**Kick-off: tethered bomb disposal robot**

County sheriff's squads need a small robot that drives up to a suspect object, looks at it and carries it away while the officers stay back. The large machines don't fit their vehicles or their budgets. This is a mid-priced product: cost matters, but reliability comes first. We expect to build 40 a year.

What it must do:
- Carry 5 kg with the arm stretched out, at least 450 mm ahead of the front wheels.
- Pick objects off the floor, and grasp anything up to 200 mm wide.
- Drive at 2.5 km/h or more, climb a 20° ramp with the load, and turn on the spot on dry concrete.
- Show the operator the whole surroundings from at least 600 mm up, and the grip from close by.
- Work for 2 hours of mixed duty, outdoors and in rain.

Limits:
- Parked for transport: 1,200 mm long, 550 mm wide and 900 mm high.
- 75 kg at most, ready to run.

What it must work with:
- Two sealed lead batteries, 12 V 14 Ah, 151 x 98 x 94 mm each, giving 24 V. The squads already charge these.
- The existing console, over a cable tether with RS-485 and composite video.
- Our rubber tracks, as an option. Each needs two 16-tooth wheels, 182 mm over the teeth and 19 mm wide, and 20 mm of take-up.
- Two outputs for the squads' own firing equipment. They must stay dead unless armed both at the robot and at the console.

A stop button on the robot, one on the console, or a parted tether must each stop the robot and hold it on the ramp.

We are a plate and tube fabrication shop with a small machine room. There is no money for moulds or casting patterns, and two fitters assemble each robot with hand tools.

## Design

**What the ramp, the turn and the reach demand**

With 5 kg aboard I reckon on 70 kg. A 20° ramp takes 70 × 9.81 × sin 20° = 235 N, plus about 20 N of rolling drag. On 260 mm tyres that is 255 × 0.13 / 2 = 17 N·m a side.

Turning on the spot is harder. At a friction of 0.7 the tyres resist with 0.7 × 687 × 0.169 = 81 N·m. With the wheels 402 mm apart, that needs about 26 N·m a side for a few seconds.

At full reach the load hangs 1.0 m ahead of the shoulder. With the arm's own weight, that makes about 100 N·m.

**Four fixed wheels, one motor a side**

Steered wheels are too wide. A 260 x 88 tyre turned 30° sweeps 206 mm, and two of those beside a 246 mm hull make 658 mm. Four fixed wheels that skid round give 492 mm over the tyres.

Four motors would add two drives of 3.8 kg each. With one motor a side and a chain between the axles, a single wheel on the ground still gets that side's whole torque.

Each worm gearmotor gives 11.5 N·m at 120 rpm. Sprockets of 13 and 25 teeth turn this into 22 N·m at 62 rpm, or about 21 after chain losses, and 3.0 km/h. The peak is 45 N·m. If all of it goes to the front wheel, the 15-tooth sprocket pulls 45 / 0.0229 = 2.0 kN, against about 9 kN for 06B chain.

Each drive slides in slots to tension its own chain. An acetal slipper tensions the link chain.

**Axles that stick out**

The wheel's centre is 46 mm outside the outer bearing. If two wheels carry everything and hit a bump at three times their load, one takes 1.0 kN. The bending stress is 1,030 × 46 / 785 = 60 MPa in a 20 mm alloy steel axle. The outer 6004 bearing sees 1,030 × 73 / 27 = 2.8 kN, under its static rating of about 5 kN. The chains load the rear axle's inner end harder. If the whole peak torque goes to the front wheel, the axle sees about 104 MPa there and the inner bearing (1.2 × 65 + 2.0 × 45) / 27 = 6.2 kN, a brief overload. Each axle, with bearings and seal, is a cartridge that four screws hold to the hull.

**A hull as wide as its batteries**

The batteries stand side by side, 198 mm across. A thin guard and a chain on each side bring the inside to 236 mm.

Nose, floor and rear are one 3 mm sheet of 5052 aluminium, bent and welded between 4.8 mm sides. Moulded or cast shells need tools that 40 a year can't pay for. The 6.35 mm deck carries arm and mast, and screws onto square bars over a gasket. The floor alone is thin for the drive chains' pull, so each drive stands on a 6.35 mm plate welded to floor and side.

**An arm that folds back and then steps forward**

One boom on a fixed pivot, at the place where the folded elbow lies, would put the pads only 324 mm ahead of the tyres. Making up 126 mm in the boom takes the parked length to about 1.17 m of the 1.2 m allowed. Instead a 190 mm lower link lies back when parked and swings the elbow 202 mm forward for work.

A gearmotor at the shoulder would need a further 9:1 on the drive motor's 11.5 N·m, and weigh 3.8 kg before those gears. A screw actuator weighs 1.6 kg and locks itself.

- **Shoulder:** 4,000 N on a lever of 40 mm at worst gives 160 N·m. Stretched out, the lever is about 106 mm.
- **Elbow:** 2,500 N on at least 65 mm gives 162 N·m, against about 93 needed.
- **Wrist:** 2,500 N on 17.4 mm at worst gives 44 N·m, against about 18.

The boom is 50.8 mm square tube with a 25.4 mm tube clamped in its mouth by two acetal halves. At the small tube's bolt holes, 38 N·m on 1,410 mm³ is 27 MPa before shocks. The wrist actuator works 49 mm to the side and bends the tube sideways with at most 2,500 × 49 / 1,610 = 76 MPa, at a cable clip's screw hole. The 19 mm tip welded into it sees 2,500 × 49 / 1,540 = 80 MPa where the weld leaves 6061 a yield of about 110, so its fatigue life has to be worked out before release.

**A claw that rolls without twisting its wires**

With the grip motor in the palm, its cable would twist as the claw rolls. So both motors are fixed to the housing, which doesn't roll. One turns a hollow spindle; the other turns a bronze nut that pushes a 3/8-16 rod through it.

The grip motor gives 0.8 × 30/18 = 1.3 N·m at the nut, enough for about 1,200 N on the rod and 200 N at each pad. The thread is self-locking, so the grip stays when power fails. The price is that the rod turns with the claw: one turn of roll shifts it 1.6 mm unless the grip motor follows, and the controller has to see to that.

Roll torque on an 18-tooth pinion pushes sideways with 6.5 / 0.009 / cos 20° = 770 N. Each pinion therefore runs between two bearings of its own, and the motor shaft carries only torque. The pads swivel to lie flat on the work.

**A camera clear of the arm**

A 25.4 mm square mast stands at the left rear, beside the arm's path. It carries a head that pans 170° each way and tilts on a 686 mm high axis. A second camera sits on the claw. A coiled lead bridges the pan joint.

**How the shop makes it**

Nearly every plate starts on the laser. Feet, bearing seats, pivots and the claw's moving parts are then milled, bored or reamed, and pivots in welded pieces are reamed after welding. Boom, mast and head are sawn tube. Axles, pins, hubs and housings are turned. The rim halves are spun from sheet. Motors, actuators, gearboxes, tyres, chains, cameras and connectors are bought.

**Stopping, arming and wiring**

Both stop buttons and the tether lie in series with a contactor's coil. When it drops, the drives lose power. Each wheel brake is also fed through a contact of its own on the contactor, because motors running downhill could otherwise keep the brakes open.

Each firing output is shorted and cut off by a relay that only the robot's key and the console's switch, in series, can pull in.

The loom lies in rubber combs under the battery tray, walled off from the chains. The cables to claw and wrist run inside the boom tube, then along the inner tube. Their free loops are longer than the widest span: at least 270 mm for 217 at the elbow.

**Building and servicing**

The hull is welded and painted first. Axles, drives and chains follow, then the loom, and the tray with its boards. The deck's switches are plugged in while it is held above the hull. Arm, claw and head are built on the bench and plug in outside. A wheel comes off inflated, because the rim has its own screws. The batteries lift out once two strap screws and their leads are undone.

**Check against the brief**

- **5 kg at 450 mm:** met by calculation; the pad pins reach 526 mm. On level ground, load and claw tip with about 49 N·m against 76 from hull and wheels. On slopes the arm must be drawn in, and with it stretched out a stop at full speed can tip the robot even on level ground. So the function board carries a tilt sensor, by which the controller limits reach and speed to what a sudden stop allows; the limits have to be tested before release, and will cost reach on slopes.
- **Floor pick-up:** met. With the arm fully forward and the claw pointing down, the pad edges just touch the floor. With the shoulder drawn 42° back they have about 19 mm to spare.
- **200 mm grasp:** met, about 248 mm.
- **2.5 km/h:** met, 3.0 km/h.
- **20° ramp:** met on torque, 17 of 21 N·m. Tipping with the load and the arm drawn in has to be worked out, nose up and nose down.
- **Turning on concrete:** met on peak torque, 26 of 45 N·m, or of about 35 once the drive boards cap it.
- **View:** met with the arm forward and low. The lens stays above 650 mm, its own field of view covers the last 20° behind, and the claw's camera shows the grip. With the arm parked, the claw hides a strip ahead; unless the claw's camera proves to cover it, the parked pose must change.
- **2 hours:** to be tested. It allows a mean of 14 × 0.7 / 2 = 4.9 A.
- **Rain:** to be tested. Gaskets, sealed switches and drains are in place.
- **Parked size:** met, about 1,050 mm long, under 500 wide with the head's cable swung out, and 810 high.
- **75 kg:** estimated at 65 kg, to be weighed.
- **Batteries and 24 V:** met on fit and voltage, missed on covered terminals. A stray boom could crush and short them, so before release they need a stiff insulating cover, which the model doesn't have. A flat 3 mm one under the strap would leave the working boom only about 6 mm, and lift the pull loop against the boom's bolts. A shape that clears the working boom, and a hold that stands a stray one, have to be worked out. The lead that joins the batteries leaves room for it: it runs straight from terminal to terminal, because a loop would stand 14 mm above the batteries.
- **Console:** met on interfaces, to be tested together.
- **Tracks:** wheels met; take-up about 25 mm, to be tested.
- **Stop and hold, firing safety:** provided in the wiring, to be tested.
- **Cost:** not costed.
- **Reliability:** not shown; the life of chains, bearings and welds has to be worked out.
- **Two fitters, hand tools:** to be tried on the first robot; the pressed bearings and bushes need a hand press or screw pullers.

Weak spots that stay open:
- A front wheel that jams at peak torque briefly overloads the rear axle's inner bearing, 6.2 kN on about 5. The drive boards must cap the torque at about 35 N·m a side; turning needs 26.
- The track wheels hang 39 mm above the floor, lower than the belly. The squads must be asked if their ground allows it.
- Only the controller keeps the boom off mast and batteries, since shoulder and elbow may not use their ranges independently. A stop or switch that works without it must be added.
- The shoulder actuator passes the mast with about 5 mm, and its end switch must open on time to keep the rod off an aerial base. That base must move or be left off.
- The two pan bearings are 7 mm apart, so a knock of much over 100 N at the tilt axis, or over about 75 N at the lamp, can dent them. They must be set further apart, in a taller block.

design.py (build123d, millimetres) builds the pieces and their assembly, and ends with product, the parts list, where each made piece names the folder of its shop programs. Its other words: bodies: what moves as one, the first standing still; joins: how the copies of a body hold; joints: a tree, each at 0 in the pose drawn; stops: copies that meet at the end of a range; loops: pins that close a linkage; couples: gears, screws, belts and cables; rolls: how it runs on the floor; cables: drawn only; order: each copy with the way it comes from, and how far; show: about six seconds of the product at work; along: threaded on before the wire is fixed; yearly: how many are made in a year; spec: the ratings, loads, sizes and flows of such a product; drives: what moves each axis; tools: tool points with their payload. Part 1 of 5:

FILE: design.py
"""Four-wheeled bomb disposal robot: skid-steered hull, folding arm with a claw, pan and tilt camera on a mast."""
import math

from build123d import *

# The claw end is -x and the left side is -y.


# ---------------------------------------------------------------- stock and standards
T2, T3, T5, T6, T8, T10, T13, T16, T19 = 1.9, 3.04, 4.76, 6.35, 7.94, 9.53, 12.7, 15.88, 19.05  # sheet and plate
INCH, WALL, BEND_R = 25.4, 3.2, 4  # tube size, tube wall, inside radius of bends in 3 mm sheet
PITCH = {3: 0.5, 4: 0.7, 5: 0.8, 6: 1, 8: 1.25, 10: 1.5, 14: 1.5}  # metric threads, coarse but for M14
CLEAR = {3: 3.4, 4: 4.5, 5: 5.5, 6: 6.6, 8: 9, 10: 11}  # clearance holes
BEARINGS = {"6004": (20, 42, 12, 27), "6801": (12, 21, 5, 14.9), "6804": (20, 32, 7, 23.8), "3903": (17, 30, 10, 21.2), "6902": (15, 28, 7, 19.2)}  # bore, outside, width, inner ring
RUN, TIGHT, SEAT_FIT = 0.04, 0.05, 0.02  # off a pin that turns, onto a bush that is pressed in, off a bearing's seat (N7)
GRIPS, SLIPS = {3: 2.97, 4: 3.97, 6: 5.97, 8: 7.97}, {3: 3.03, 4: 4.03, 6: 6.03, 8: 8.03}  # reamed holes that hold a dowel, or let it slide
LOOSE = 0.3  # between cut, bent or extruded faces
FOOT_SKIM = 0.5  # milled off a cut edge that a piece stands on
X, Y, Z = Vector(1, 0, 0), Vector(0, 1, 0), Vector(0, 0, 1)
SIDES = (-1, 1)  # left, right


# ---------------------------------------------------------------- hull
HULL_FRONT, HULL_REAR, HULL_IN = -243, 220, 118  # HULL_IN: half the width between the sides, as two standard batteries and both chains need it
HULL_OUT = HULL_IN + T5
DECK_TOP, NOSE_LOW, BELLY_LOW, BELLY_START = 206, 137, 72, -160
DECK_LOW = DECK_TOP - T6
GASKET, GASKET_SQUEEZED = 1, 0.85
HULL_TOP, FLOOR = DECK_LOW - GASKET_SQUEEZED, BELLY_LOW + T3
BELLY_PATH = [(HULL_FRONT, HULL_TOP), (HULL_FRONT, NOSE_LOW), (BELLY_START, BELLY_LOW), (HULL_REAR, BELLY_LOW), (HULL_REAR, HULL_TOP)]
RAIL, RAIL_GAP = T13, 0.6  # square bars that take the deck screws, and the room at each sawn end
RAIL_Y, RAIL_X = HULL_IN - RAIL / 2, HULL_REAR - T3 - RAIL / 2
TONGUE_END, TONGUE_HALF = 302, 100  # the deck's overhang at the rear
STOP_AT, STOP_LOBE = (318, 104), 19  # the stop button faces up on a lobe of it, clear of the arm
ARM_WAY_X, ARM_WAY_Y = 226, (-20, 46)  # notch in it for the arm's plug
WELL_FRONT, WELL_REAR, WELL_HALF, NOTCH_FRONT, NOTCH_Y = -161, -52.5, 100.5, -188, (6, 47)  # opening for the batteries and their lead
SEAL_T, SEAL_LAND, SEAL_LIPS, MAIN_LEADS = 8, 6, (1.8, 0.8), [(-179, 19), (-179, 33)]  # two layers of foam close it; their lips along and across the robot
FIRING_SOCKETS = [(81, 160), (-8, 176)]  # y, z on the nose
PLATE_AT, PLATE_W, PLATE_H, PLATE_T = (-63, 173), 83, 49, 0.61  # data plate
PANEL_Z, TETHER_Y, ARMING_Y, BREAKER_Y, REAR_SOCKET_Y, GLAND_Z, ARM_SOCKET_Z = 107, 0, -36, 42, -66, 136, 168  # rear panel
DRAINS = [(x, s * 72) for x in (-25, 200) for s in SIDES]  # in the floor
KEY_AT, KEY_TURN, TOGGLE_AT, PILOT_AT = (-182, -42), 30, (-180, -67), (-181, -90)
AERIALS, EYE_AT = [(260, -74), (270, 86)], (291, -76)
CLIP_T, CLIP_W, CLIP_TAB, DECK_CLIPS = 1.2, 10, 4.2, [(136, -59), (232, -59)]  # P-clips, and the screws of those that hold the shoulder lead
MOUNT_AT, MOUNT_GAP, MOUNT_W, MOUNT_H = (13, 34), 1.25 * INCH, 58, 33  # accessory mount on the deck
MOUNT_L = MOUNT_GAP + 2 * T3
MOUNT_PATH = [(-MOUNT_L / 2, MOUNT_H), (-MOUNT_L / 2, 0), (MOUNT_L / 2, 0), (MOUNT_L / 2, MOUNT_H)]
MOUNT_HOLES, MOUNT_BOLT = (-16, 8), (-18, 22)
SHOE_Y, SHOE_LOW, SHOE_HOLES = (-25, MOUNT_W / 2), T3 + 5, (-5, 19)  # the block in it lies on the heads of the mount's screws


# ---------------------------------------------------------------- running gear; the names in _A are distances from the centre plane
CHAIN_PITCH, CHAIN_ROLLER, CHAIN_PLATE, CHAIN_W, TOOTH_W = 9.525, 6.35, 8.26, 13.5, 5.3  # roller chain 06B-1
AXLE_TEETH, DRIVE_TEETH, MOTOR_TEETH, LINK_PITCHES, DRIVE_PITCHES = 15, 25, 13, 86, 46
WHEELBASE = (LINK_PITCHES - AXLE_TEETH) / 2 * CHAIN_PITCH
TYRE_D, TYRE_W, WHEEL_A = 260, 88, 201
AXLE_Z = TYRE_D / 2
BEAD_R, RIM_R, RIM_DEEP, RIM_WELL = 50, 63, 38, 30  # 4 inch split rim
RIM_PATH = [(20.1, T2), (BEAD_R - T2, T2, 5), (BEAD_R - T2, RIM_WELL, 6), (RIM_R - 5, RIM_WELL + 1.5, 3), (RIM_R - 1.6, RIM_DEEP)]  # its hollow side
VALVE_Z, WHEEL_PCD = 13, 70
RIM_PCD, RIM_POCKET, RIM_POCKET_DEEP = 66, 13, 10  # the halves' own screws; their nuts lie in the hub, out of reach while the wheel is on
TRACK_D, TRACK_ROOT, TRACK_TEETH, TRACK_A = 182, 164, 16, 133.5  # sprocket for the optional track
LINK_A, SPROCKET_L = HULL_IN - 1.5 - CHAIN_W / 2, 20  # chain plane
DRIVE_A = LINK_A - SPROCKET_L
AXLE_D, AXLE_A, AXLE_END = 20, 71, 206
BEARING_A, SEAL_A, HOUSING_END, HOUSING_PCD = (122, 149), 166, 174, 62
HUB_A, HUB_SEAT_A, HUB_FACE_A, HUB_END = TRACK_A + T19, 177, WHEEL_A - T2, 207
AXLE_KEYS = [(92.5, 32), (191, 25)]  # middle and length of the 6 x 6 keys
MOTOR_C, GEARBOX_A, GEARBOX_W, GEARBOX_L = 127.3, 39, 60, 80  # drive chain's centres; worm box
MOTOR_X = WHEELBASE / 2 - MOTOR_C
MOTOR_RISE, MOTOR_D, MOTOR_L, BRAKE_L, MOTOR_SHAFT = 30, 63, 94, 24, 14
GEARBOX_FEET = [(x, y) for x in (-28, 28) for y in (-20, 20)]
MOTOR_PLATE_L, MOTOR_SLIDE = 100, 5  # the plate under each drive, and how far the drive slides on it
SLIPPER_X, SLIPPER_Z, SLIPPER_HOLES = -20, 168.2, (-15, 15)  # tensioner over the link chain's upper run
SLIPPER_L, SLIPPER_H, SLIPPER_TRAVEL, SLIPPER_PLATE = 200, 22, 30, 46  # pushed right down, it takes up 10 mm of chain, more than a pitch
IDLER_AT, IDLER_D, IDLER_W, IDLER_HUB, IDLER_WASHER = (17, 211), 64, 14.7, 10.7, 7  # track idler
IDLER_BOLTS = [(x, HULL_TOP - RAIL / 2) for x in (68, 90)]  # its arm's clamp and pivot, in the side rail, outside the track sprocket's sweep
# The optional track runs under the idler, which is drawn slack. The arm swings 28 degrees down: the idler sinks 36 mm and takes up 25 mm of track
IDLER_SWING, IDLER_LOBE, LOBE_R, TENSION_X, TENSION_A, TENSION_L = 28, (39.5, 199.5), 5, 40.5, HULL_OUT + 3.7, 35  # the tension screw in the idler stop bears on a lobe of the arm
STOP_X = (-16, 2, 38)  # screws of the idler stop


# ---------------------------------------------------------------- batteries and electrics
BATTERY_X, BATTERY_L, BATTERY_W, BATTERY_H = -101, 94, 98, 151  # 12 V 14 Ah block, with its terminals on the 151 x 98 face
BATTERY_GAP = 2  # a web of the well's seal closes it
GUARD_T, GUARD_R, GUARD_HALF, GUARD_H, TRAY_RISE, MAT_T = 1.21, 1.5, 100, 90, 12, 2  # the guard walls off the chains; the loom runs between it and the tray
GUARD_PATH = [(-GUARD_HALF - GUARD_T, GUARD_H), (-GUARD_HALF - GUARD_T, 0), (GUARD_HALF + GUARD_T, 0), (GUARD_HALF + GUARD_T, GUARD_H)]
TRAY_TOP = FLOOR + GUARD_T + TRAY_RISE
COMB_X, COMB_T, COMB_H, LANE_H = (-40, 0, 40), 8, 8.4, 4.75  # three combs hold the loom in one layer, 0.9 under the tray; height of the lanes' middles
LANES = {"left": (-39, 3), "rail": (-30, 6.5), "key": (-21.5, 3), "tether": (-14, 5.5), "mast": (-4.5, 6), "plus": (4.5, 6.5), "minus": (14, 6.5), "claw": (23.5, 6.5),
         "wrist": (32, 4), "elbow": (39, 4), "shoulder": (46, 4), "right": (53, 3)}  # y and diameter of each cable in them
TAPE_W, TAPE_T, TAPE_SLACK, TAPE_BOND = 25, 0.8, 9, 30  # lifting tape over each battery; it ends above the foam
MAT_W, MAT_Y = 22, (-75, -25, 25, 75)  # rubber under and over the batteries, beside the tapes
BATTERY_LOW, BATTERY_Y = TRAY_TOP + MAT_T, (BATTERY_W + BATTERY_GAP) / 2
BATTERY_HALF = BATTERY_Y + BATTERY_W / 2
BATTERY_TOP, TERMINAL_Y, TERMINAL_DROP = BATTERY_LOW + BATTERY_H, 36, 13
TRAY_HALF, TRAY_L, TRAY_H, EAVE, EAVE_RISE = 89, BATTERY_L + 4 + 2 * T3, 90, 16, 6  # its eaves roof the boards, and lead drips back into the tray
TRAY_WALL = [(TRAY_L / 2, 0), (TRAY_L / 2, TRAY_H), (TRAY_L / 2 + EAVE, TRAY_H + EAVE_RISE)]
TRAY_PATH = [(-x, z) for x, z in TRAY_WALL[::-1]] + TRAY_WALL
TRAY_SCREWS = [(x, y) for x in (-25, 25) for y in (-70, 70)]
STRAP_W, STRAP_T, STRAP_PAD = 38, 2.28, 1.7
STRAP_H, STRAP_HALF = BATTERY_TOP + STRAP_PAD + STRAP_T - DECK_TOP, BATTERY_HALF + LOOSE
STRAP_PATH = [(-HULL_OUT + 1, 0), (-STRAP_HALF, 0), (-STRAP_HALF, STRAP_H - STRAP_T), (STRAP_HALF, STRAP_H - STRAP_T), (STRAP_HALF, 0), (HULL_OUT - 1, 0)]
PLUG_AT, PLUG_SCREWS = (-177, -13), (-7, 7)
BOARD_T, BOARD_EDGE, STANDOFF_L = 1.6, 4, 10
DRIVE_BOARD, DRIVE_BOARD_AT = (84, 72), [(-45, 45), (45, 45)]  # size; y and height on the tray
DRIVE_PLUGS = [(0, -12), (0, 27), (35, -19), (-35, -19)]  # supply, motor, bus and brake, on that board
FUNCTION_BOARD, FUNCTION_BOARD_AT = (136, 80), (0, 47)
FUNCTION_PLUGS = {"shoulder": (-52, 33), "elbow": (-32, 33), "wrist": (-12, 33), "claw": (5, 33), "mast": (33, 33), "rail": (60, 14), "control": (60, 5), "tether": (44, -9),
                  "switch": (59, -20), "pilot": (48, -20), "left": (14, -31), "right": (-2, -31), "firing 1": (-61, -4), "firing 2": (-61, -20),
                  "resistor 1": (-62, 18), "resistor 2": (-62, 7)}  # their first pins
RESISTOR_Y, RESISTOR_DOWN, RESISTOR_T = (84, 62), 58, 5  # the firing resistors cool into the nose's slope, so far down it
FLOOR_UNITS, UNIT_SCREWS = [(128, 34), (128, -34)], (-22, 22)  # contactor and branch breakers


# ---------------------------------------------------------------- arm
SHOULDER_AT, LINK_L, LINK_RISE = (174, 226), 190, 33  # the link lies back, behind the mast and its actuator
LINK_W, LINK_IN, LINK_TIE, LINK_STUD = 32, 1.25 * INCH, 45, 95
LINK_OUT = LINK_IN + T13
PIVOT_D, STUD_D, EYE_W, COLLAR = 16, 12, 16, 7.5  # main pins, actuator pins, actuator eyes, stud collar
STUD_THREAD, STUD_L, STUD_HOLE, STUD_COLLAR, STUD_FLATS, STUD_NECK, STUD_RELIEF = 14, 16.5, 20, 24, 21, 11.6, 3  # the studs are screwed in
SLEEVE_HALF, LUG_SCREWS, LUG_DOWEL = LINK_IN - 1.4, (-17, 17), 11
BOOM_RISE, BOOM_W, BOOM_DROP = 24, 2 * INCH, 3 * INCH  # along and across the boom, from the elbow
BOOM_REAR, BOOM_MOUTH, HORN_TOP, HORN_CABLE, KEEPER_L = 33, -410, 19, -BOOM_DROP, 92
GUIDE_OUT, GUIDE_IN, GUIDE_BOLTS = 14, 110, (25, 85)
INNER_REAR, INNER_FRONT, INNER_WALL = -295, -650, 3
GUIDE_DUCT = (20, 4)  # half width and depth of the ways in each guide half: the claw cable lies on the inner boom's right, the wrist lead on its left
CABLE_CLIP, LEAD_CLIPS, BOOM_CLIP_Z = -540, (-500, -600), -5  # screws of their P-clips on the inner boom
HORN_HOLE, HORN_BORES = 20, [(6.5, 3.5), (4, -4.5)]  # the hole passes their plugs, and a slit grommet closes it: diameter and y of its bores
WRIST_AT, WRIST_STUD = (-677, -66), (-90, -68)
ELBOW_STUD = (-335, -66)  # the elbow's actuator lies on the far side of the boom
JACK_AT, JACK_Y, JACK_SCREWS = (60, 226), -74.5, (-16, 2)  # foot of the shoulder actuator
JACKS = {"shoulder": (193, 100, 180, 26), "elbow": (280, 125, 262, 28), "wrist": (549, 80, 395, 28)}  # drawn in, stroke, tube's end, tube
# The shoulder's actuator ends at 293 mm, so its own end switch stops its rod above the aerial's base
# The wrist's linkage is dead at 542 and 632 mm; its actuator ends at 549 and 629, which is 3 degrees past each end of the range.
JACK_MOTOR_AT, JACK_HALF = (32, 20), 15
JACK_SOCKET, JACK_PLUG_L = (JACK_MOTOR_AT[0], -68, 47.5), 28  # each actuator's plug lies on top of its motor; the elbow's lies under it


# ---------------------------------------------------------------- claw: x along its axis from the finger pivots, z up
CLAW_RISE, CLAW_PIVOT, CRANK_PIN, CRANK_W = 4.5, (157, -90), (115, -106), 24
CASE_FRONT, CASE_REAR, CASE_W, CASE_H, CASE_WALL = 24, 264, 2 * INCH, 34.925, 2.4  # the tails of the shut fingers pass its front as the claw rolls
BASE_TOP = -66.25
BASE_LOW, CASE_TOP = BASE_TOP - T6, BASE_TOP + CASE_H
FRONT_BLOCK_X, ROLL_BLOCK_X, GRIP_BLOCK_X = 84, 176, 228  # front faces
BLOCK_W, BLOCK_FOOT, BLOCK_TOP, FRONT_BLOCK_TOP = 39.6, 45.5, 25, 31
KEEP_W, KEEP_SCREWS = 38, [(x, y) for x in (-13, 13) for y in (-13, 13)]  # the cover that keeps the bearing in a gear block
BLOCK_FEET, BLOCK_LID, BLOCK_SIDE, FRONT_BLOCK_SIDE, CAP_SCREWS = (-17.5, 17.5), (-10, 10), -46, (-39, -53), (-12, 12)
BLOCK_DOWEL, FRONT_DOWEL, FRONT_DOWELS, PINION_DOWELS = 5, 6, (-19.6, 19.6), (-11, 11)  # how far the dowels enter the blocks, which stand on milled feet
COVER_AT, COVER_SIZE, CASE_SLOT, ROLL_LEAD = (141, -51), (22, 24, 1.21), (251, -55), 52  # on the case's left wall; the roll motor's lead enters the right one
JUNCTION_X, JUNCTION_W, JUNCTION_Z, CLAW_PLUG_AT, CLAW_PLUG_L = (198, 228), 27, (-66, -22), (40, -53), 36  # junction box on the right wall
HOOD_W, HOOD_H, HOOD_WALL = 44.45, 57.15, 2.2
MODULE, PINION_TEETH, IDLER_TEETH, WHEEL_TEETH, FACE, BACKLASH = 1, 18, 26, 30, 10, 0.08  # both gear trains
IDLER_Z = -MODULE * (WHEEL_TEETH + IDLER_TEETH) / 2
PINION_Z = IDLER_Z - MODULE * (IDLER_TEETH + PINION_TEETH) / 2
GEAR_LOW, WHEEL_HUB, CLAW_MOTOR_PCD, CLAW_MOTOR_L = T13 + 1, 8, 26, 130
PINION_KEY, PINION_KEY_TOP = 2, 5  # DIN 6885 on an 8 mm shaft
NEEDLE_BEARING_BORE, NEEDLE_BEARING_OD, NEEDLE_BEARING_L, NEEDLE_BEARING_NEEDLE, NEEDLE_BEARING_N, NEEDLE_BEARING_WALL = 12, 16, 10, 1.5, 22, 0.5  # HK1210
NEEDLE_SEAT, PILOT_DEEP = NEEDLE_BEARING_OD - 0.03, 2.3  # R7, behind the seat of the motor's pilot
PINION_JOURNAL, PINION_BLOCK_TOP = NEEDLE_BEARING_BORE, PINION_Z + 14  # each pinion runs between that needle bearing and a 6801, so its motor gives only torque
GEAR_TOP = GEAR_LOW + FACE
NOSE_X, NOSE_L, PALM_GAP = 60, 22, 19.5
PALM_BOLTS, PALM_POST = [(x, y) for x in (65.5, 76.5) for y in (-10, 10)], -13
FINGER_Y, KNEE, PAD_PIN, FINGER_W = 66, (-8, 97), (-122, 94), 13
FINGER_H, CROSS_H, LINK_PLAY = 17, 18.5, 0.2  # fingers and crosshead are faced to size
TAIL_L, TAIL_SET, TONGUE_R, GRIP_LINK_L, CROSS_Y = 46, 13, 33, 32, 17
TAIL_PIN = (-TAIL_L * math.sin(math.radians(TAIL_SET)), FINGER_Y - TAIL_L * math.cos(math.radians(TAIL_SET)))
CROSS_X = TAIL_PIN[0] + math.sqrt(GRIP_LINK_L ** 2 - (TAIL_PIN[1] - CROSS_Y) ** 2)
ROD_D, ROD_PITCH, ROD_END, ROD_THREAD = INCH * 3 / 8, INCH / 16, 241, 63  # 3/8-16 UNC screw of the push rod
PAD_L, PAD_H, PAD_T, PAD_BACK, PAD_SWING, PAD_OPEN = 38.1, 46, 3, 8, 36, 25
PAD_FLOOR, PAD_V, FORK_HALF = 11, 15, FINGER_H / 2 + 0.8  # a shallow V centres round work
PAD_FACE, PAD_FLANK = PAD_FLOOR + PAD_L / 2 * math.tan(math.radians(PAD_V)), PAD_L / 2 / math.cos(math.radians(PAD_V))
STAND_SCREWS, CAMERA_SCREWS, CAMERA_X = (-11, 11), [(128, -18.5), (128, 18.5)], 80


# ---------------------------------------------------------------- mast and head
MAST_AT, SHELF_LOW, SHELF_X, SHELF_Y, SOCKET_X, PAN_LEAD = (188, -105), 444, 183, (-123, -31), -9, (170, -80)
SOCKET_FLANGE, SOCKET_SCREWS = 24, [(x, y) for x in (-9, 9) for y in (-9, 9)]
FOOT_X, FOOT_Y = (2 * MAST_AT[0] - RAIL_X, RAIL_X), (-RAIL_Y, -76)
SHELF_TOP = SHELF_LOW + INCH
MAST_LEAD_Z = 256  # the mast's lead leaves its rear wall here, for a plug on the rear panel
POST_AT, POST_W, POST_BOLTS = (188, -61), 38.1, (-10, 10)
PAN_AT, PAN_LOW, PAN_HALF, YOKE_LOW, TILT_Z = (197, -107), 555, 28, 593, 686
PAN_TOP = PAN_LOW + T19
PAN, TILT = 36, 15
HEAD_MOTOR_HOLES, HEAD_MOTOR_OFF, HEAD_SHAFT_L = [(x, y) for x in (-21, 21) for y in (-14, 14)], 18, 30
HEAD_W, HEAD_L, HEAD_OFF, YOKE_W, YOKE_SCREWS = 4 * INCH, 96, 19, 40, (-11, 11)
YOKE_HALF, HEAD_IN, YOKE_PCD, TRUNNION_PCD = HEAD_W / 2 + 1.5, HEAD_W / 2 - WALL, 26, 22
BACK_HALF = HEAD_IN - LOOSE
WINDOW_D, WINDOW_Z, LAMP_AT, LAMP_D = 50, 12, (-28, 41, 82), 60
BACK_PATH = [(18, -BACK_HALF), (HEAD_L / 2, -BACK_HALF), (HEAD_L / 2, BACK_HALF), (-22, BACK_HALF)]  # rear cover and camera shelf
BACK_SCREWS, ZOOM_SCREWS, TOP_SCREWS = [(29, -34), (29, 34)], [(-10, 0), (14, 0)], [(-38, y) for y in (-33, -14, 14, 33)]
LID_GASKET, LID_SQUEEZED, LID_SCREWS = 1.5, 1.25, [(y, z) for y in (-36, 36) for z in (-35, 35)]  # the lid seals the box's rear end
HEAD_LEAD, TILT_LEAD, LAMP_LEAD, LID_WAY = (33, 17), (-33, 17), (33, -2), 22  # y, z of its two glands and its grommet, and the openings behind them
STRIP_Z, STRIP_SCREWS = -26, [(-34, 0), (34, 0)]  # the terminal strip in the head, where the coiled lead parts to camera, lamp and tilt motor
CLAMP_X, CLAMP_WAY, CLAMP_DEEP, CLAMP_SCREWS = (-34, 18), 6.35, 5.2, [(-27, -13), (-15, 13)]  # the block on the pivot arm; its groove squeezes the coiled lead's 6 mm tail
TILT_CLIP = (-62, 0)  # screw of the tilt lead's P-clip on the drive arm


# ---------------------------------------------------------------- features
def frame(origin, z, x=None):
    return Plane(origin=origin, z_dir=z, x_dir=x).location


def upright(x, y, z):
    """For a plate that stands along the robot; its thickness goes to the left."""
    return frame((x, y, z), -Y, X)


def ring(pcd, z=0, start=45, count=4):
    """Points on a bolt circle."""
    return [(pcd / 2 * math.cos(a), pcd / 2 * math.sin(a), z) for a in (math.radians(start + 360 * k / count) for k in range(count))]


def level(spots, z):
    return [(x, y, z) for x, y in spots]


def rounded(points):
    """Lines and tangent arcs through (x, y) or (x, y, radius)."""
    spots, edges = [Vector(*p[:2]) for p in points], []
    last = spots[0]
    for before, here, after, point in zip(spots, spots[1:], spots[2:] + [None], points[1:]):
        start = end = here
        if after is not None and len(point) > 2 and point[2]:
            back, on = (before - here).normalized(), (after - here).normalized()
            half = math.acos(back.dot(on)) / 2
            start, end = here + back * (point[2] / math.tan(half)), here + on * (point[2] / math.tan(half))
        if (start - last).length > 1e-6:
            edges.append(Edge.make_line(last, start))
        if start != end:
            edges.append(Edge.make_three_point_arc(start, here + (back + on).normalized() * (point[2] / math.sin(half) - point[2]), end))
        last = end
    return edges


def outline(points, plane=Plane.XY):
    """A closed shape with rounded corners."""
    seam = ((points[0][0] + points[-1][0]) / 2, (points[0][1] + points[-1][1]) / 2)
    face = Face(Wire(rounded([seam, *points, seam]))).clean()
    return plane * (face if face.normal_at().Z > 0 else -face)


def beside(path, gap):
    """The path moved to its left by gap; the radii follow."""
    spots, out = [Vector(*p[:2]) for p in path], []
    ways = [(b - a).normalized() for a, b in zip(spots, spots[1:])]
    for point, here, before, after in zip(path, spots, ways[:1] + ways, ways + ways[-1:]):
        spot = here + (Z.cross(before) + Z.cross(after)) * (gap / (1 + before.dot(after)))
        out.append((spot.X, spot.Y, point[2] - gap * math.copysign(1, before.cross(after).Z) if len(point) > 2 else 0))
    return out


def folded(path, thickness, radius, plane=Plane.XZ):
    """The section of bent sheet that lies to the left of the path."""
    turns = [(Vector(*b) - Vector(*a)).cross(Vector(*c) - Vector(*b)).Z for a, b, c in zip(path, path[1:], path[2:])]
    face = [path[0], *((*p, radius + thickness * (turn > 0)) for p, turn in zip(path[1:], turns)), path[-1]]
    return outline(face + beside(face, thickness)[::-1], plane)


def contour(steps, inside=False):
    """The (radius, z) corners of turned steps (diameter, from, to[, chamfer at from, chamfer at to])."""
    points, way = [], 1 if inside else -1
    for d, start, end, first, last in ((*s, 0, 0)[:5] for s in steps):
        points += [(d / 2 + way * first, start), (d / 2, start + first), (d / 2, end - last), (d / 2 + way * last, end)]
    return [p for p, q in zip(points, [None] + points) if p != q]


def turned(outside, inside=None):
    """Half the section of a turned piece."""
    hollow = contour(inside, True) if inside else [(0, outside[0][1]), (0, outside[-1][2])]
    return outline(contour(outside) + hollow[::-1], Plane.XZ)


def cut_round(profile, spots, along):
    tool = Solid.revolve(outline([(0, 0), *profile, (0, profile[-1][1])] if profile[-1][0] else [(0, 0), *profile], Plane.XZ), 360, Axis.Z)
    add([tool.moved(frame(spot, along)) for spot in spots], mode=Mode.SUBTRACT)


def drilled(d, spots, depth, along=-Z, lead=0):
    """Through holes, with a lead-in if they take a fit. At a thread's diameter they are tapped."""
    cut_round(([(d / 2 + lead, 0)] if lead else []) + [(d / 2, lead), (d / 2, depth)], spots, along)


def countersunk(size, spots, depth, along=-Z):
    """Clearance holes for ISO 10642 heads."""
    drilled(CLEAR[size], spots, depth, along, lead=1.12 * size - CLEAR[size] / 2)


def tapped(size, spots, depth, along=-Z):
    """Blind threads; the tap drill goes three pitches further."""
    core, floor = round(size - PITCH[size], 1) / 2, depth + 3 * PITCH[size]
    cut_round([(size / 2, 0), (size / 2, depth), (core, depth), (core, floor), (0, floor + 0.6 * core)], spots, along)


def blind(d, spots, depth, along=-Z):
    """Holes that end in the drill's point."""
    cut_round([(d / 2, 0), (d / 2, depth), (0, depth + 0.3 * d)], spots, along)


def block(x, y, z, mode=Mode.ADD):
    """A box between the limits given."""
    with Locations((sum(x) / 2, sum(y) / 2, sum(z) / 2)):
        Box(abs(x[1] - x[0]), abs(y[1] - y[0]), abs(z[1] - z[0]), mode=mode)


def barrel(d, start, along, length, mode=Mode.ADD):
    with Locations(frame(start, along)):
        Cylinder(d / 2, length, align=(Align.CENTER, Align.CENTER, Align.MIN), mode=mode)


def hexagon(across, z=0):
    with BuildSketch(Plane.XY.offset(z)) as shape:
        RegularPolygon(across / 2, 6, major_radius=False)
    return shape.sketch


def tube_section(w, h, wall, plane=Plane.XY):
    with BuildSketch(plane) as section:
        Rectangle(w, h)
        Rectangle(w - 2 * wall, h - 2 * wall, mode=Mode.SUBTRACT)
    return section.sketch


def channel_corners(w, h, wall):
    """An extruded channel, with its back up on zero."""
    return [(-w / 2, 0), (-w / 2, -h), (wall - w / 2, -h), (wall - w / 2, -wall), (w / 2 - wall, -wall), (w / 2 - wall, -h), (w / 2, -h), (w / 2, 0)]


def tooth_gaps(teeth):
    """The gaps of an involute spur gear, 20 degrees; a tooth stands on +x."""
    pitch = MODULE * teeth / 2
    base, root, tip = pitch * math.cos(math.radians(20)), pitch - 1.25 * MODULE, pitch + 1.05 * MODULE
    involute = lambda r: math.tan(a := math.acos(min(base / r, 1))) - a
    half = lambda r: (math.pi * MODULE / 2 + BACKLASH) / 2 / pitch + involute(r) - involute(pitch)
    spot = lambda r, side: Vector(r * math.cos(half(r)), side * r * math.sin(half(r)))
    low = max(base, root + 0.01)
    edges = [Edge.make_three_point_arc(spot(low, s), spot((low + tip) / 2, s), spot(tip, s)) for s in SIDES] + [Edge.make_line(spot(root, s), spot(low, s)) for s in SIDES]
    gap = Face(Wire(edges + [Edge.make_three_point_arc(spot(r, -1), (r, 0), spot(r, 1)) for r in (root, tip)]))
    return [gap.rotate(Axis.Z, (k + 0.5) * 360 / teeth) for k in range(teeth)]


def board_holes(size):
    return [(x * (size[0] / 2 - BOARD_EDGE), y * (size[1] / 2 - BOARD_EDGE)) for x in SIDES for y in SIDES]


def bearing_seat(size):
    """Diameter and depth of a bearing's seat."""
    return BEARINGS[size][1] - SEAT_FIT, BEARINGS[size][2]


def pitch_radius(teeth):
    return CHAIN_PITCH / 2 / math.sin(math.pi / teeth)


# ---------------------------------------------------------------- hull
DECK_SCREWS = [(x, s * RAIL_Y) for x in (-228, -175, 112) for s in SIDES] + [(x, RAIL_Y) for x in FOOT_X] + [(RAIL_X, y) for y in (-45, 0, 45, 76)]
STRAP_SCREWS = [(BATTERY_X, s * RAIL_Y) for s in SIDES]
STOP_SCREWS = [(x, s * RAIL_Y) for s in SIDES for x in STOP_X]
FOOT_SCREWS = [(x, y) for x in FOOT_X for y in FOOT_Y]
FOOT_SHORT = (FOOT_X[0], FOOT_Y[1])  # the one that has no rail under it
RAIL_HOLES = DECK_SCREWS + STRAP_SCREWS + STOP_SCREWS + [p for p in FOOT_SCREWS if p != FOOT_SHORT]
MOTOR_SCREWS = [(MOTOR_X + x, s * GEARBOX_A + y) for s in SIDES for x, y in GEARBOX_FEET]
FLOOR_SCREWS = [(x + dx, y) for x, y in FLOOR_UNITS for dx in UNIT_SCREWS]
LUG_Y, JACK_LUG_Y = SLEEVE_HALF - T19 / 2, EYE_W / 2 + 0.3 + T10 / 2
SHOULDER_SCREWS = [(SHOULDER_AT[0] + x, s * LUG_Y) for s in SIDES for x in LUG_SCREWS]
SHOULDER_DOWELS = [(SHOULDER_AT[0] + x, 0) for x in LUG_SCREWS]
JACK_LUG_SCREWS = [(JACK_AT[0] + x, JACK_Y + s * JACK_LUG_Y) for s in SIDES for x in JACK_SCREWS]
SLOPE = Vector(BELLY_START - HULL_FRONT, 0, BELLY_LOW - NOSE_LOW).normalized()
RESISTOR_SEATS = [Vector(HULL_FRONT, y, NOSE_LOW) + RESISTOR_DOWN * SLOPE + T3 * SLOPE.cross(Y) for y in RESISTOR_Y]


def make_belly():
    """Nose, floor and rear plate in one bent sheet."""
    with BuildPart() as belly:
        extrude(folded(BELLY_PATH, T3, BEND_R), HULL_IN, both=True)
        drilled(16.2, [(HULL_FRONT, y, z) for y, z in FIRING_SOCKETS], T3, X)
        for d, y, z in ((20.2, TETHER_Y, PANEL_Z), (16.2, ARMING_Y, PANEL_Z), (12.2, BREAKER_Y, PANEL_Z), (18.2, REAR_SOCKET_Y, PANEL_Z), (12.2, 0, GLAND_Z), (25.2, 0, ARM_SOCKET_Z)):
            drilled(d, [(HULL_REAR, y, z)], T3, -X)
        drilled(3, RESISTOR_SEATS, T3, Y.cross(SLOPE))
        drilled(4, level(DRAINS, FLOOR), T3)
        drilled(CLEAR[4], level(FLOOR_SCREWS + [(BATTERY_X + x, y) for x, y in TRAY_SCREWS], FLOOR), T3)
        with BuildSketch(Plane.XY.offset(BELLY_LOW)):  # the drives slide to tension their chains
            with Locations(*MOTOR_SCREWS):
                SlotCenterToCenter(MOTOR_SLIDE, CLEAR[6])
        extrude(amount=T3, mode=Mode.SUBTRACT)
    return belly.part


def hull_side(inner_face, inward):
    with BuildPart() as side:
        with BuildSketch():
            add(outline([BELLY_PATH[0], *((*p, BEND_R + T3) for p in BELLY_PATH[1:-1]), BELLY_PATH[-1]]))
            with Locations(*[(s * WHEELBASE / 2, AXLE_Z) for s in SIDES]):
                Circle(22.1, mode=Mode.SUBTRACT)  # pilot of the bearing housing
            with Locations(*[(SLIPPER_X + x, SLIPPER_Z - SLIPPER_TRAVEL / 2) for x in SLIPPER_HOLES]):
                SlotCenterToCenter(SLIPPER_TRAVEL, CLEAR[6], rotation=90, mode=Mode.SUBTRACT)
        extrude(amount=T5)
        drilled(CLEAR[6], level(IDLER_BOLTS, T5), T5)
        countersunk(5, [(s * WHEELBASE / 2 + x, AXLE_Z + y, inner_face) for s in SIDES for x, y, _ in ring(HOUSING_PCD, start=0)], T5, -inward)
    return side.part


def make_left_side():
    return hull_side(0, -Z)


def make_right_side():
    return hull_side(T5, Z)


def make_side_rail():
    with BuildPart() as rail:
        block((HULL_FRONT + T3 + RAIL_GAP, HULL_REAR - T3 - RAIL_GAP), (-RAIL / 2, RAIL / 2), (-RAIL, 0))
        drilled(5, [(x, 0, 0) for x, y in RAIL_HOLES if y == RAIL_Y], RAIL)
        drilled(6, [(x, -RAIL / 2, z - HULL_TOP) for x, z in IDLER_BOLTS], RAIL, Y)
    return rail.part


def make_cross_rail():
    with BuildPart() as rail:
        block((-RAIL / 2, RAIL / 2), (RAIL + RAIL_GAP - HULL_IN, HULL_IN - RAIL - RAIL_GAP), (-RAIL, 0))
        drilled(5, [(0, y, 0) for x, y in RAIL_HOLES if abs(y) < RAIL_Y], RAIL)
    return rail.part


def make_deck_gasket():
    with BuildPart() as gasket:
        with BuildSketch():
            add(outline([(x, y, 2) for x, y in ((HULL_FRONT, -HULL_OUT), (HULL_REAR, -HULL_OUT), (HULL_REAR, HULL_OUT), (HULL_FRONT, HULL_OUT))]))
            front, rear, half = HULL_FRONT + 5, RAIL_X - RAIL / 2, HULL_IN - RAIL
            add(outline([(x, y, 2) for x, y in ((front, -half), (rear, -half), (rear, half), (front, half))]), mode=Mode.SUBTRACT)
            with Locations(*RAIL_HOLES):
                Circle(CLEAR[5] / 2, mode=Mode.SUBTRACT)
        extrude(amount=GASKET)
    return gasket.part


def well_outline(land=0, half=WELL_HALF):
    front, rear, notch, near, far = WELL_FRONT - land, WELL_REAR + land, NOTCH_FRONT - land, NOTCH_Y[0] - land, NOTCH_Y[1] + land
    return outline([(x, y, 3) for x, y in ((front, -half), (rear, -half), (rear, half), (front, half), (front, far), (notch, far), (notch, near), (front, near))])


def well_foam(edge):
    """Presses on the batteries and their leads."""
    with BuildPart() as foam:
        with BuildSketch():
            add(edge)
            with Locations(*[(BATTERY_X, s * BATTERY_Y) for s in SIDES]):
                RectangleRounded(BATTERY_L - 2 * SEAL_LIPS[0], BATTERY_W - 2 * SEAL_LIPS[1], 2.2, mode=Mode.SUBTRACT)
        extrude(amount=SEAL_T)
        drilled(6, level(MAIN_LEADS, SEAL_T), SEAL_T)
    return foam.part


def make_well_seal():
    """Lies under the deck, between the rails."""
    return well_foam(well_outline(SEAL_LAND, HULL_IN - RAIL))


def make_well_filler():
    """Fills the deck's opening and stands proud of it, so that rain runs off."""
    return well_foam(well_outline())


def make_deck():
    with BuildPart() as deck:
        with BuildSketch():
            half, (x, y) = [(HULL_FRONT, HULL_OUT, 2), (HULL_REAR, HULL_OUT, 2), (HULL_REAR, TONGUE_HALF, 5)], STOP_AT
            lobe = [(x - 2 * STOP_LOBE, TONGUE_HALF, 10), (x - STOP_LOBE, y + STOP_LOBE, 10), (x + STOP_LOBE, y + STOP_LOBE, 16), (x + STOP_LOBE, y - STOP_LOBE, 16), (TONGUE_END, y - STOP_LOBE, 8)]
            notch = [(TONGUE_END, ARM_WAY_Y[1], 6), (ARM_WAY_X, ARM_WAY_Y[1], 6), (ARM_WAY_X, ARM_WAY_Y[0], 6), (TONGUE_END, ARM_WAY_Y[0], 6)]
            add(outline(half + lobe + notch + [(TONGUE_END, -TONGUE_HALF, 12)] + [(x, -y, r) for x, y, r in half[::-1]]))
            add(well_outline(), mode=Mode.SUBTRACT)
        extrude(amount=T6)
        for d, spots in ((16.2, [KEY_AT, STOP_AT]), (12.2, [TOGGLE_AT]), (8.2, [PILOT_AT]), (4, DECK_CLIPS), (CLEAR[10], AERIALS), (CLEAR[8], [EYE_AT, *SHOULDER_SCREWS]),
                         (SLIPS[8], SHOULDER_DOWELS), (CLEAR[5], [p for p in RAIL_HOLES if p not in DECK_SCREWS]), (CLEAR[4], [(PLUG_AT[0], PLUG_AT[1] + y) for y in PLUG_SCREWS]),
                         (5, [FOOT_SHORT] + [(MOUNT_AT[0], MOUNT_AT[1] + y) for y in MOUNT_HOLES])):
            drilled(d, level(spots, T6), T6)
        countersunk(5, level(DECK_SCREWS, T6), T6)
        countersunk(5, level(JACK_LUG_SCREWS, 0), T6, Z)
    return deck.part


def flat_pad(length, width, thickness, corner=2):
    with BuildPart() as pad:
        with BuildSketch():
            RectangleRounded(length, width, corner)
        extrude(amount=thickness)
    return pad.part


def make_data_plate():
    return flat_pad(PLATE_W, PLATE_H, PLATE_T)


def make_accessory_mount():
    with BuildPart() as mount:
        extrude(folded(MOUNT_PATH, T3, BEND_R), MOUNT_W / 2, both=True)
        drilled(CLEAR[5], [(0, y, T3) for y in MOUNT_HOLES], T3)
        drilled(CLEAR[6], [(-MOUNT_L / 2, *MOUNT_BOLT)], MOUNT_L, X)
    return mount.part


def make_mount_shoe():
    """Lies in the mount, and takes an accessory's screws."""
    with BuildPart() as shoe:
        block((-MOUNT_GAP / 2, MOUNT_GAP / 2), SHOE_Y, (SHOE_LOW, SHOE_LOW + INCH))
        drilled(CLEAR[6], [(-MOUNT_GAP / 2, *MOUNT_BOLT)], MOUNT_GAP, X)
        drilled(8, [(0, y, SHOE_LOW + INCH) for y in SHOE_HOLES], INCH)
    return shoe.part


def make_chain_guard():
    """Lies across the floor, between the batteries and both chains"""
    with BuildPart() as guard:
        extrude(folded(GUARD_PATH, GUARD_T, GUARD_R), BATTERY_L / 2, both=True)
        drilled(CLEAR[4], [(y, x, GUARD_T) for x, y in TRAY_SCREWS], GUARD_T)
    return guard.part


def make_loom_comb():
    """Stands across the guard. Each cable is pressed into its own notch before the tray goes in"""
    left, right = min(LANES.values())[0] - 6, max(LANES.values())[0] + 6
    with BuildPart() as comb:
        with BuildSketch():
            add(outline([(left, 0), (right, 0), (right, COMB_H, 1), (left, COMB_H, 1)]))
            for y, d in LANES.values():
                with Locations((y, LANE_H)):
                    Circle(d / 2, mode=Mode.SUBTRACT)
                    Rectangle(0.8 * d, COMB_H, align=(Align.CENTER, Align.MIN), mode=Mode.SUBTRACT)
        extrude(amount=COMB_T)
    return comb.part


def make_battery_tray():
    """Stands on four standoffs; its walls carry the boards"""
    with BuildPart() as tray:
        extrude(folded(TRAY_PATH, T3, BEND_R), TRAY_HALF, both=True)
        drilled(7.1, level(TRAY_SCREWS, T3), T3)
        drilled(4.2, [(TRAY_L / 2, y + u, z + v) for y, z in DRIVE_BOARD_AT for u, v in board_holes(DRIVE_BOARD)], T3, -X)
        drilled(4.2, [(-TRAY_L / 2, FUNCTION_BOARD_AT[0] + u, FUNCTION_BOARD_AT[1] + v) for u, v in board_holes(FUNCTION_BOARD)], T3, X)
    return tray.part


def make_battery_mat():
    return flat_pad(BATTERY_L - 10, MAT_W, MAT_T)


def make_strap_pad():
    return flat_pad(STRAP_W - 2, MAT_W, 2)


def make_battery_strap():
    with BuildPart() as strap:
        extrude(folded(STRAP_PATH, STRAP_T, STRAP_T), STRAP_W / 2, both=True)
        drilled(CLEAR[5], [(s * RAIL_Y, 0, STRAP_T) for s in SIDES], STRAP_T)
    return strap.part


def bare_board(size):
    with BuildPart() as board:
        with BuildSketch():
            Rectangle(*size)
            with Locations(*board_holes(size)):
                Circle(1.6, mode=Mode.SUBTRACT)
        extrude(amount=BOARD_T)
    return board.part


def make_drive_board():
    return bare_board(DRIVE_BOARD)


def make_function_board():
    return bare_board(FUNCTION_BOARD)


# ---------------------------------------------------------------- running gear; z runs outward from the centre plane
SEAT_END = BEARING_A[1] + BEARINGS["6004"][2]
AXLE_STEPS = [(AXLE_D - 0.02, AXLE_A, BEARING_A[0] - 1, 1, 0), (AXLE_D, BEARING_A[0] - 1, BEARING_A[0] + BEARINGS["6004"][2]), (25, BEARING_A[0] + BEARINGS["6004"][2], BEARING_A[1], 0.3, 0.3),
              (AXLE_D, BEARING_A[1], SEAT_END + 1), (AXLE_D - 0.02, SEAT_END + 1, AXLE_END, 0, 1)]
HOUSING_STEPS = [(44, HULL_IN, HULL_OUT, 0.6, 0), (76, HULL_OUT, HULL_OUT + 8, 0.5, 0.5), (52, HULL_OUT + 8, HOUSING_END, 0, 1)]
HOUSING_SEAT = bearing_seat("6004")[0]
HOUSING_BORE = [(37, HULL_IN, BEARING_A[0], 0.5, 0), (HOUSING_SEAT, BEARING_A[0], SEAT_END), (44.5, SEAT_END, SEAT_END + 1.85), (HOUSING_SEAT, SEAT_END + 1.85, HOUSING_END, 0, 1)]  # DIN 472 groove
SEAL_SLEEVE_STEPS, SEAL_SLEEVE_BORE = [(25, SEAT_END, HUB_SEAT_A, 1, 0.3)], [(AXLE_D + 0.04, SEAT_END, HUB_SEAT_A, 0.3, 0.3)]
HUB_STEPS = [(86, HUB_A, HUB_FACE_A, 0.5, 0.5), (39.9, HUB_FACE_A, HUB_END, 0, 1)]
HUB_BORE = [(56, HUB_A, HUB_SEAT_A, 1, 0), (AXLE_D, HUB_SEAT_A, HUB_END, 0.5, 0.5)]
IDLER_STEPS, IDLER_BORE = [(IDLER_D, 0, IDLER_W, 1.5, 1.5)], [(12, 0, IDLER_HUB, 0.3, 0.3), (26, IDLER_HUB, IDLER_W, 0, 0.5)]
KEY_W, KEY_DEEP, KEY_TOP, AXLE_THREAD = 6, 3.5, 12.8, 22  # DIN 6885 on a 20 mm shaft


def make_stub_axle():
    with BuildPart() as axle:
        revolve(turned(AXLE_STEPS), Axis.Z)
        with BuildSketch(Plane.YZ.offset(AXLE_D / 2)):
            for middle, length in AXLE_KEYS:
                with Locations((0, middle)):
                    SlotOverall(length, KEY_W, rotation=90)
        extrude(amount=-KEY_DEEP, mode=Mode.SUBTRACT)
        tapped(8, [(0, 0, AXLE_END)], AXLE_THREAD)
    return axle.part


def make_bearing_housing():
    with BuildPart() as housing:
        revolve(turned(HOUSING_STEPS, HOUSING_BORE), Axis.Z)
        drilled(5, ring(HOUSING_PCD, HULL_OUT, 0), 8, Z)
    return housing.part


def make_seal_sleeve():
    with BuildPart() as sleeve:
        revolve(turned(SEAL_SLEEVE_STEPS, SEAL_SLEEVE_BORE), Axis.Z)
    return sleeve.part


def make_wheel_hub():
    with BuildPart() as hub:
        revolve(turned(HUB_STEPS, HUB_BORE), Axis.Z)
        block((0, KEY_TOP), (-KEY_W / 2, KEY_W / 2), (HUB_SEAT_A, HUB_END), Mode.SUBTRACT)
        tapped(8, ring(WHEEL_PCD, HUB_FACE_A), 18)
        blind(RIM_POCKET, ring(RIM_PCD, HUB_FACE_A, 0), RIM_POCKET_DEEP)
        tapped(6, ring(WHEEL_PCD, HUB_A, 0), 13, Z)
    return hub.part


def make_hub_washer():
    with BuildPart() as washer:
        barrel(30, (0, 0, 0), Z, T5)
        drilled(CLEAR[8], [(0, 0, T5)], T5)
    return washer.part


def make_track_sprocket():
    with BuildPart() as sprocket:
        with BuildSketch():
            Circle(TRACK_ROOT / 2)
            with PolarLocations(0, TRACK_TEETH):
                add(outline([(TRACK_ROOT / 2 - 3, -9.5), (TRACK_D / 2, -6, 2), (TRACK_D / 2, 6, 2), (TRACK_ROOT / 2 - 3, 9.5)]))
            Circle(27, mode=Mode.SUBTRACT)
        extrude(amount=T19)
        countersunk(6, ring(WHEEL_PCD, 0, 0), T19, Z)
    return sprocket.part


def make_rim_half():
    with BuildPart() as rim:
        revolve(outline(RIM_PATH + beside(RIM_PATH, -T2)[::-1], Plane.XZ), Axis.Z)
        drilled(CLEAR[8], ring(WHEEL_PCD, T2), T2)
        drilled(CLEAR[6], ring(RIM_PCD, T2, 0), T2)
        drilled(10, [(BEAD_R + 1, 0, VALVE_Z)], 6, -X)
    return rim.part


def make_motor_plate():
    """One under each drive. A 3 mm TIG fillet all round joins it to the floor and the side, which takes the chain's pull"""
    half, inner, outer = MOTOR_PLATE_L / 2, -GEARBOX_W / 2, HULL_IN - GEARBOX_A
    with BuildPart() as plate:
        with BuildSketch():
            add(outline([(-half, inner, 5), (half, inner, 5), (half, outer), (-half, outer)]))
            with Locations(*GEARBOX_FEET):
                SlotCenterToCenter(MOTOR_SLIDE, CLEAR[6], mode=Mode.SUBTRACT)
        extrude(amount=T6)
    return plate.part


def make_chain_slipper():
    half = [(SLIPPER_L / 2, SLIPPER_H / 2, 3), (SLIPPER_L / 2, 0, 2), (SLIPPER_L / 2 - 18, -SLIPPER_H / 2, 40)]
    with BuildPart() as slipper:
        extrude(outline(half + [(-x, y, r) for x, y, r in half[::-1]]), T16)
        drilled(CLEAR[6], [(x, 0, T16) for x in SLIPPER_HOLES], T16)
    return slipper.part


def slipper_plate(height, thickness, hole):
    with BuildPart() as plate:
        add(flat_pad(SLIPPER_PLATE, height, thickness, 4))
        drilled(hole, [(x, 0, thickness) for x in SLIPPER_HOLES], thickness)
    return plate.part


def make_slipper_cover():
    """Slides with the slipper and keeps the side's slots shut"""
    return slipper_plate(2 * SLIPPER_TRAVEL + 14, T3, CLEAR[6])


def make_slipper_nut_plate():
    return slipper_plate(SLIPPER_H - 4, T5, 6)

def make_idler_arm():
    (x, z), (near, low), (far, _), (lobe_x, lobe_z) = IDLER_AT, *IDLER_BOLTS, IDLER_LOBE
    with BuildPart() as arm:
        with BuildSketch():
            add(outline([(x - 10, z + 10, 9), (x - 10, z - 20, 20), (lobe_x, low - 20, 20), (far - 10, low - 20, 12), (far + 9, low - 4, 10), (far + 9, low + 10, 9), (near + 10, low + 10, 2),
                         (near + 6, low + 18, 6), (near - 5, low + 18, 7), (near - 10, lobe_z - 1, 4), (x + 10, lobe_z - 1, 4), (x + 10, z + 10, 9)]))
            with Locations(IDLER_LOBE):
                Circle(LOBE_R)
            SlotArc(Edge.make_circle(far - near, Plane((far, low, 0)), 180 - IDLER_SWING, 180), CLEAR[6], mode=Mode.SUBTRACT)
        extrude(amount=T6)
        drilled(8, [(x, z, T6)], T6)
        drilled(6.2, [(far, low, T6)], T6)
    return arm.part


def make_track_idler():
    with BuildPart() as idler:
        revolve(turned(IDLER_STEPS, IDLER_BORE), Axis.Z)
    return idler.part


def make_idler_stop():
    """Its ear stands out over the idler's arm, and carries the tension screw."""
    half, front, rear = HULL_OUT - RAIL_Y, STOP_X[0] - 8, TENSION_X + 7
    with BuildPart() as stop:
        extrude(outline([(front, -half, 2), (rear, -half, 2), (rear, TENSION_A - RAIL_Y + 6.5, 5), (TENSION_X - 7, TENSION_A - RAIL_Y + 6.5, 5), (TENSION_X - 7, half - LOOSE, 2), (front, half - LOOSE, 2)]), T13)
        drilled(CLEAR[5], [(x, 0, T13) for x in STOP_X], T13)
        drilled(6, [(TENSION_X, TENSION_A - RAIL_Y, T13)], T13)
    return stop.part


# ---------------------------------------------------------------- arm
def clipped_end(start, d=STUD_D, groove=9, width=1.15):
    """A pin's end with the groove for a DIN 6799 clip."""
    return [(groove, start, start + width), (d - RUN, start + width, start + 3, 0, 0.5)]


def clevis_pin(grip):
    return [(18, -3, 0, 0.5, 0), (STUD_D - RUN, 0, grip + 0.2), *clipped_end(grip + 0.2)]


JACK_GRIP, STUD_EYE = 2 * JACK_LUG_Y + T10, COLLAR + 0.1 + EYE_W / 2
ELBOW_COLLAR, ELBOW_GRIP, KEEPER_BOSS_L = -JACK_Y - STUD_EYE - LINK_OUT - LOOSE, 2 * (LINK_OUT + LOOSE), 16
GUIDE_HALF, GUIDE_WAY, SLEEVE_HOLE, PIN_THREAD = BOOM_W / 2 - WALL - 0.2, INCH + LOOSE, INCH + LOOSE, 16
PIVOT_PIN_STEPS = [(24, -3, 0, 0.5, 0), (PIVOT_D - RUN, 0, 2 * LINK_OUT, 0, 1)]
JACK_PIN_STEPS, WRIST_PIN_STEPS = clevis_pin(JACK_GRIP), clevis_pin(CASE_W)
EYE_STEPS = [(STUD_D - RUN, COLLAR, COLLAR + EYE_W + 0.2), *clipped_end(COLLAR + EYE_W + 0.2)]
STUD_STEPS = [(STUD_THREAD, -STUD_L, 0, 1, 0), (STUD_COLLAR, 0, COLLAR, 0.3, 0.3), *EYE_STEPS]
ELBOW_PIN_STEPS = [(PIVOT_D - RUN, -ELBOW_COLLAR - ELBOW_GRIP, -ELBOW_COLLAR, 1, 0), (24, -ELBOW_COLLAR, COLLAR, 0.3, 2), *EYE_STEPS]
WRIST_BUSH_HALF = CASE_W / 2 - T10 - 0.4
WRIST_BUSH_STEPS, WRIST_BUSH_BORE = [(18 + TIGHT, -WRIST_BUSH_HALF, WRIST_BUSH_HALF, 0.8, 0.8)], [(STUD_D, -WRIST_BUSH_HALF, WRIST_BUSH_HALF, 0.3, 0.3)]


def shoulder_lug_back():
    """From the bar's one edge over the pivot to the other."""
    side = DECK_TOP - SHOULDER_AT[1] + 18
    return [(INCH, side), (11, 16, 15), (-11, 16, 15), (-INCH, side)]


def make_shoulder_lug():
    """One block carries both bushes, in one bore"""
    low, length = DECK_TOP - SHOULDER_AT[1], 2 * SLEEVE_HALF
    with BuildPart() as lug:
        extrude(outline([(-INCH, low), (INCH, low), *shoulder_lug_back()]), SLEEVE_HALF, both=True)
        cut_round(contour([(18, 0, length, 0.5, 0.5)], inside=True), [(0, 0, SLEEVE_HALF)], -Z)
        tapped(8, [(x, low, s * LUG_Y) for x in LUG_SCREWS for s in SIDES], 16, Y)
        blind(GRIPS[8], [(x, low, 0) for x in LUG_SCREWS], LUG_DOWEL, Y)
    return lug.part


def actuator_lug_outline(skim=0):
    low = DECK_TOP - JACK_AT[1]
    return outline([(-23, low - skim), (12, low - skim), (12, 12, 11.5), (-8, 12, 11.5), (-23, low + 13, 4)])


def make_actuator_lug():
    low = DECK_TOP - JACK_AT[1]
    with BuildPart() as lug:
        extrude(actuator_lug_outline(), T10)
        drilled(STUD_D, [(0, 0, T10)], T10, lead=0.5)
        tapped(5, [(x, low, T10 / 2) for x in JACK_SCREWS], 9, Y)
    return lug.part


def link_plate(stud):
    with BuildPart() as plate:
        with BuildSketch():
            SlotCenterPoint((LINK_L / 2, 0), (LINK_L, 0), LINK_W)
        extrude(amount=T13)
        drilled(PIVOT_D, [(0, 0, T13)], T13, lead=0.5)
        drilled(18, [(LINK_L, 0, T13)], T13, lead=0.5)
        if stud:
            drilled(STUD_THREAD, [(LINK_STUD, 0, T13)], T13)
    return plate.part


def make_left_link_plate():
    return link_plate(False)


def make_right_link_plate():
    return link_plate(True)


def boss(d, length, bore):
    """A length of round bar; its hole is cut after it is welded on."""
    with BuildPart() as bar:
        barrel(d, (0, 0, 0), Z, length)
        if bore:
            drilled(bore, [(0, 0, length)], length, lead=0.5)
    return bar.part


def make_link_tie():
    return boss(INCH, 2 * LINK_IN, 0)


def make_stud_plate():
    """Spreads the elbow actuator's load to the corners of the boom tube"""
    with BuildPart() as plate:
        with BuildSketch():
            with Locations((0, -BOOM_DROP - ELBOW_STUD[1])):
                RectangleRounded(60, BOOM_W - 4, 5)
        extrude(amount=T19)
        drilled(STUD_THREAD, [(0, 0, T19)], T19)
    return plate.part
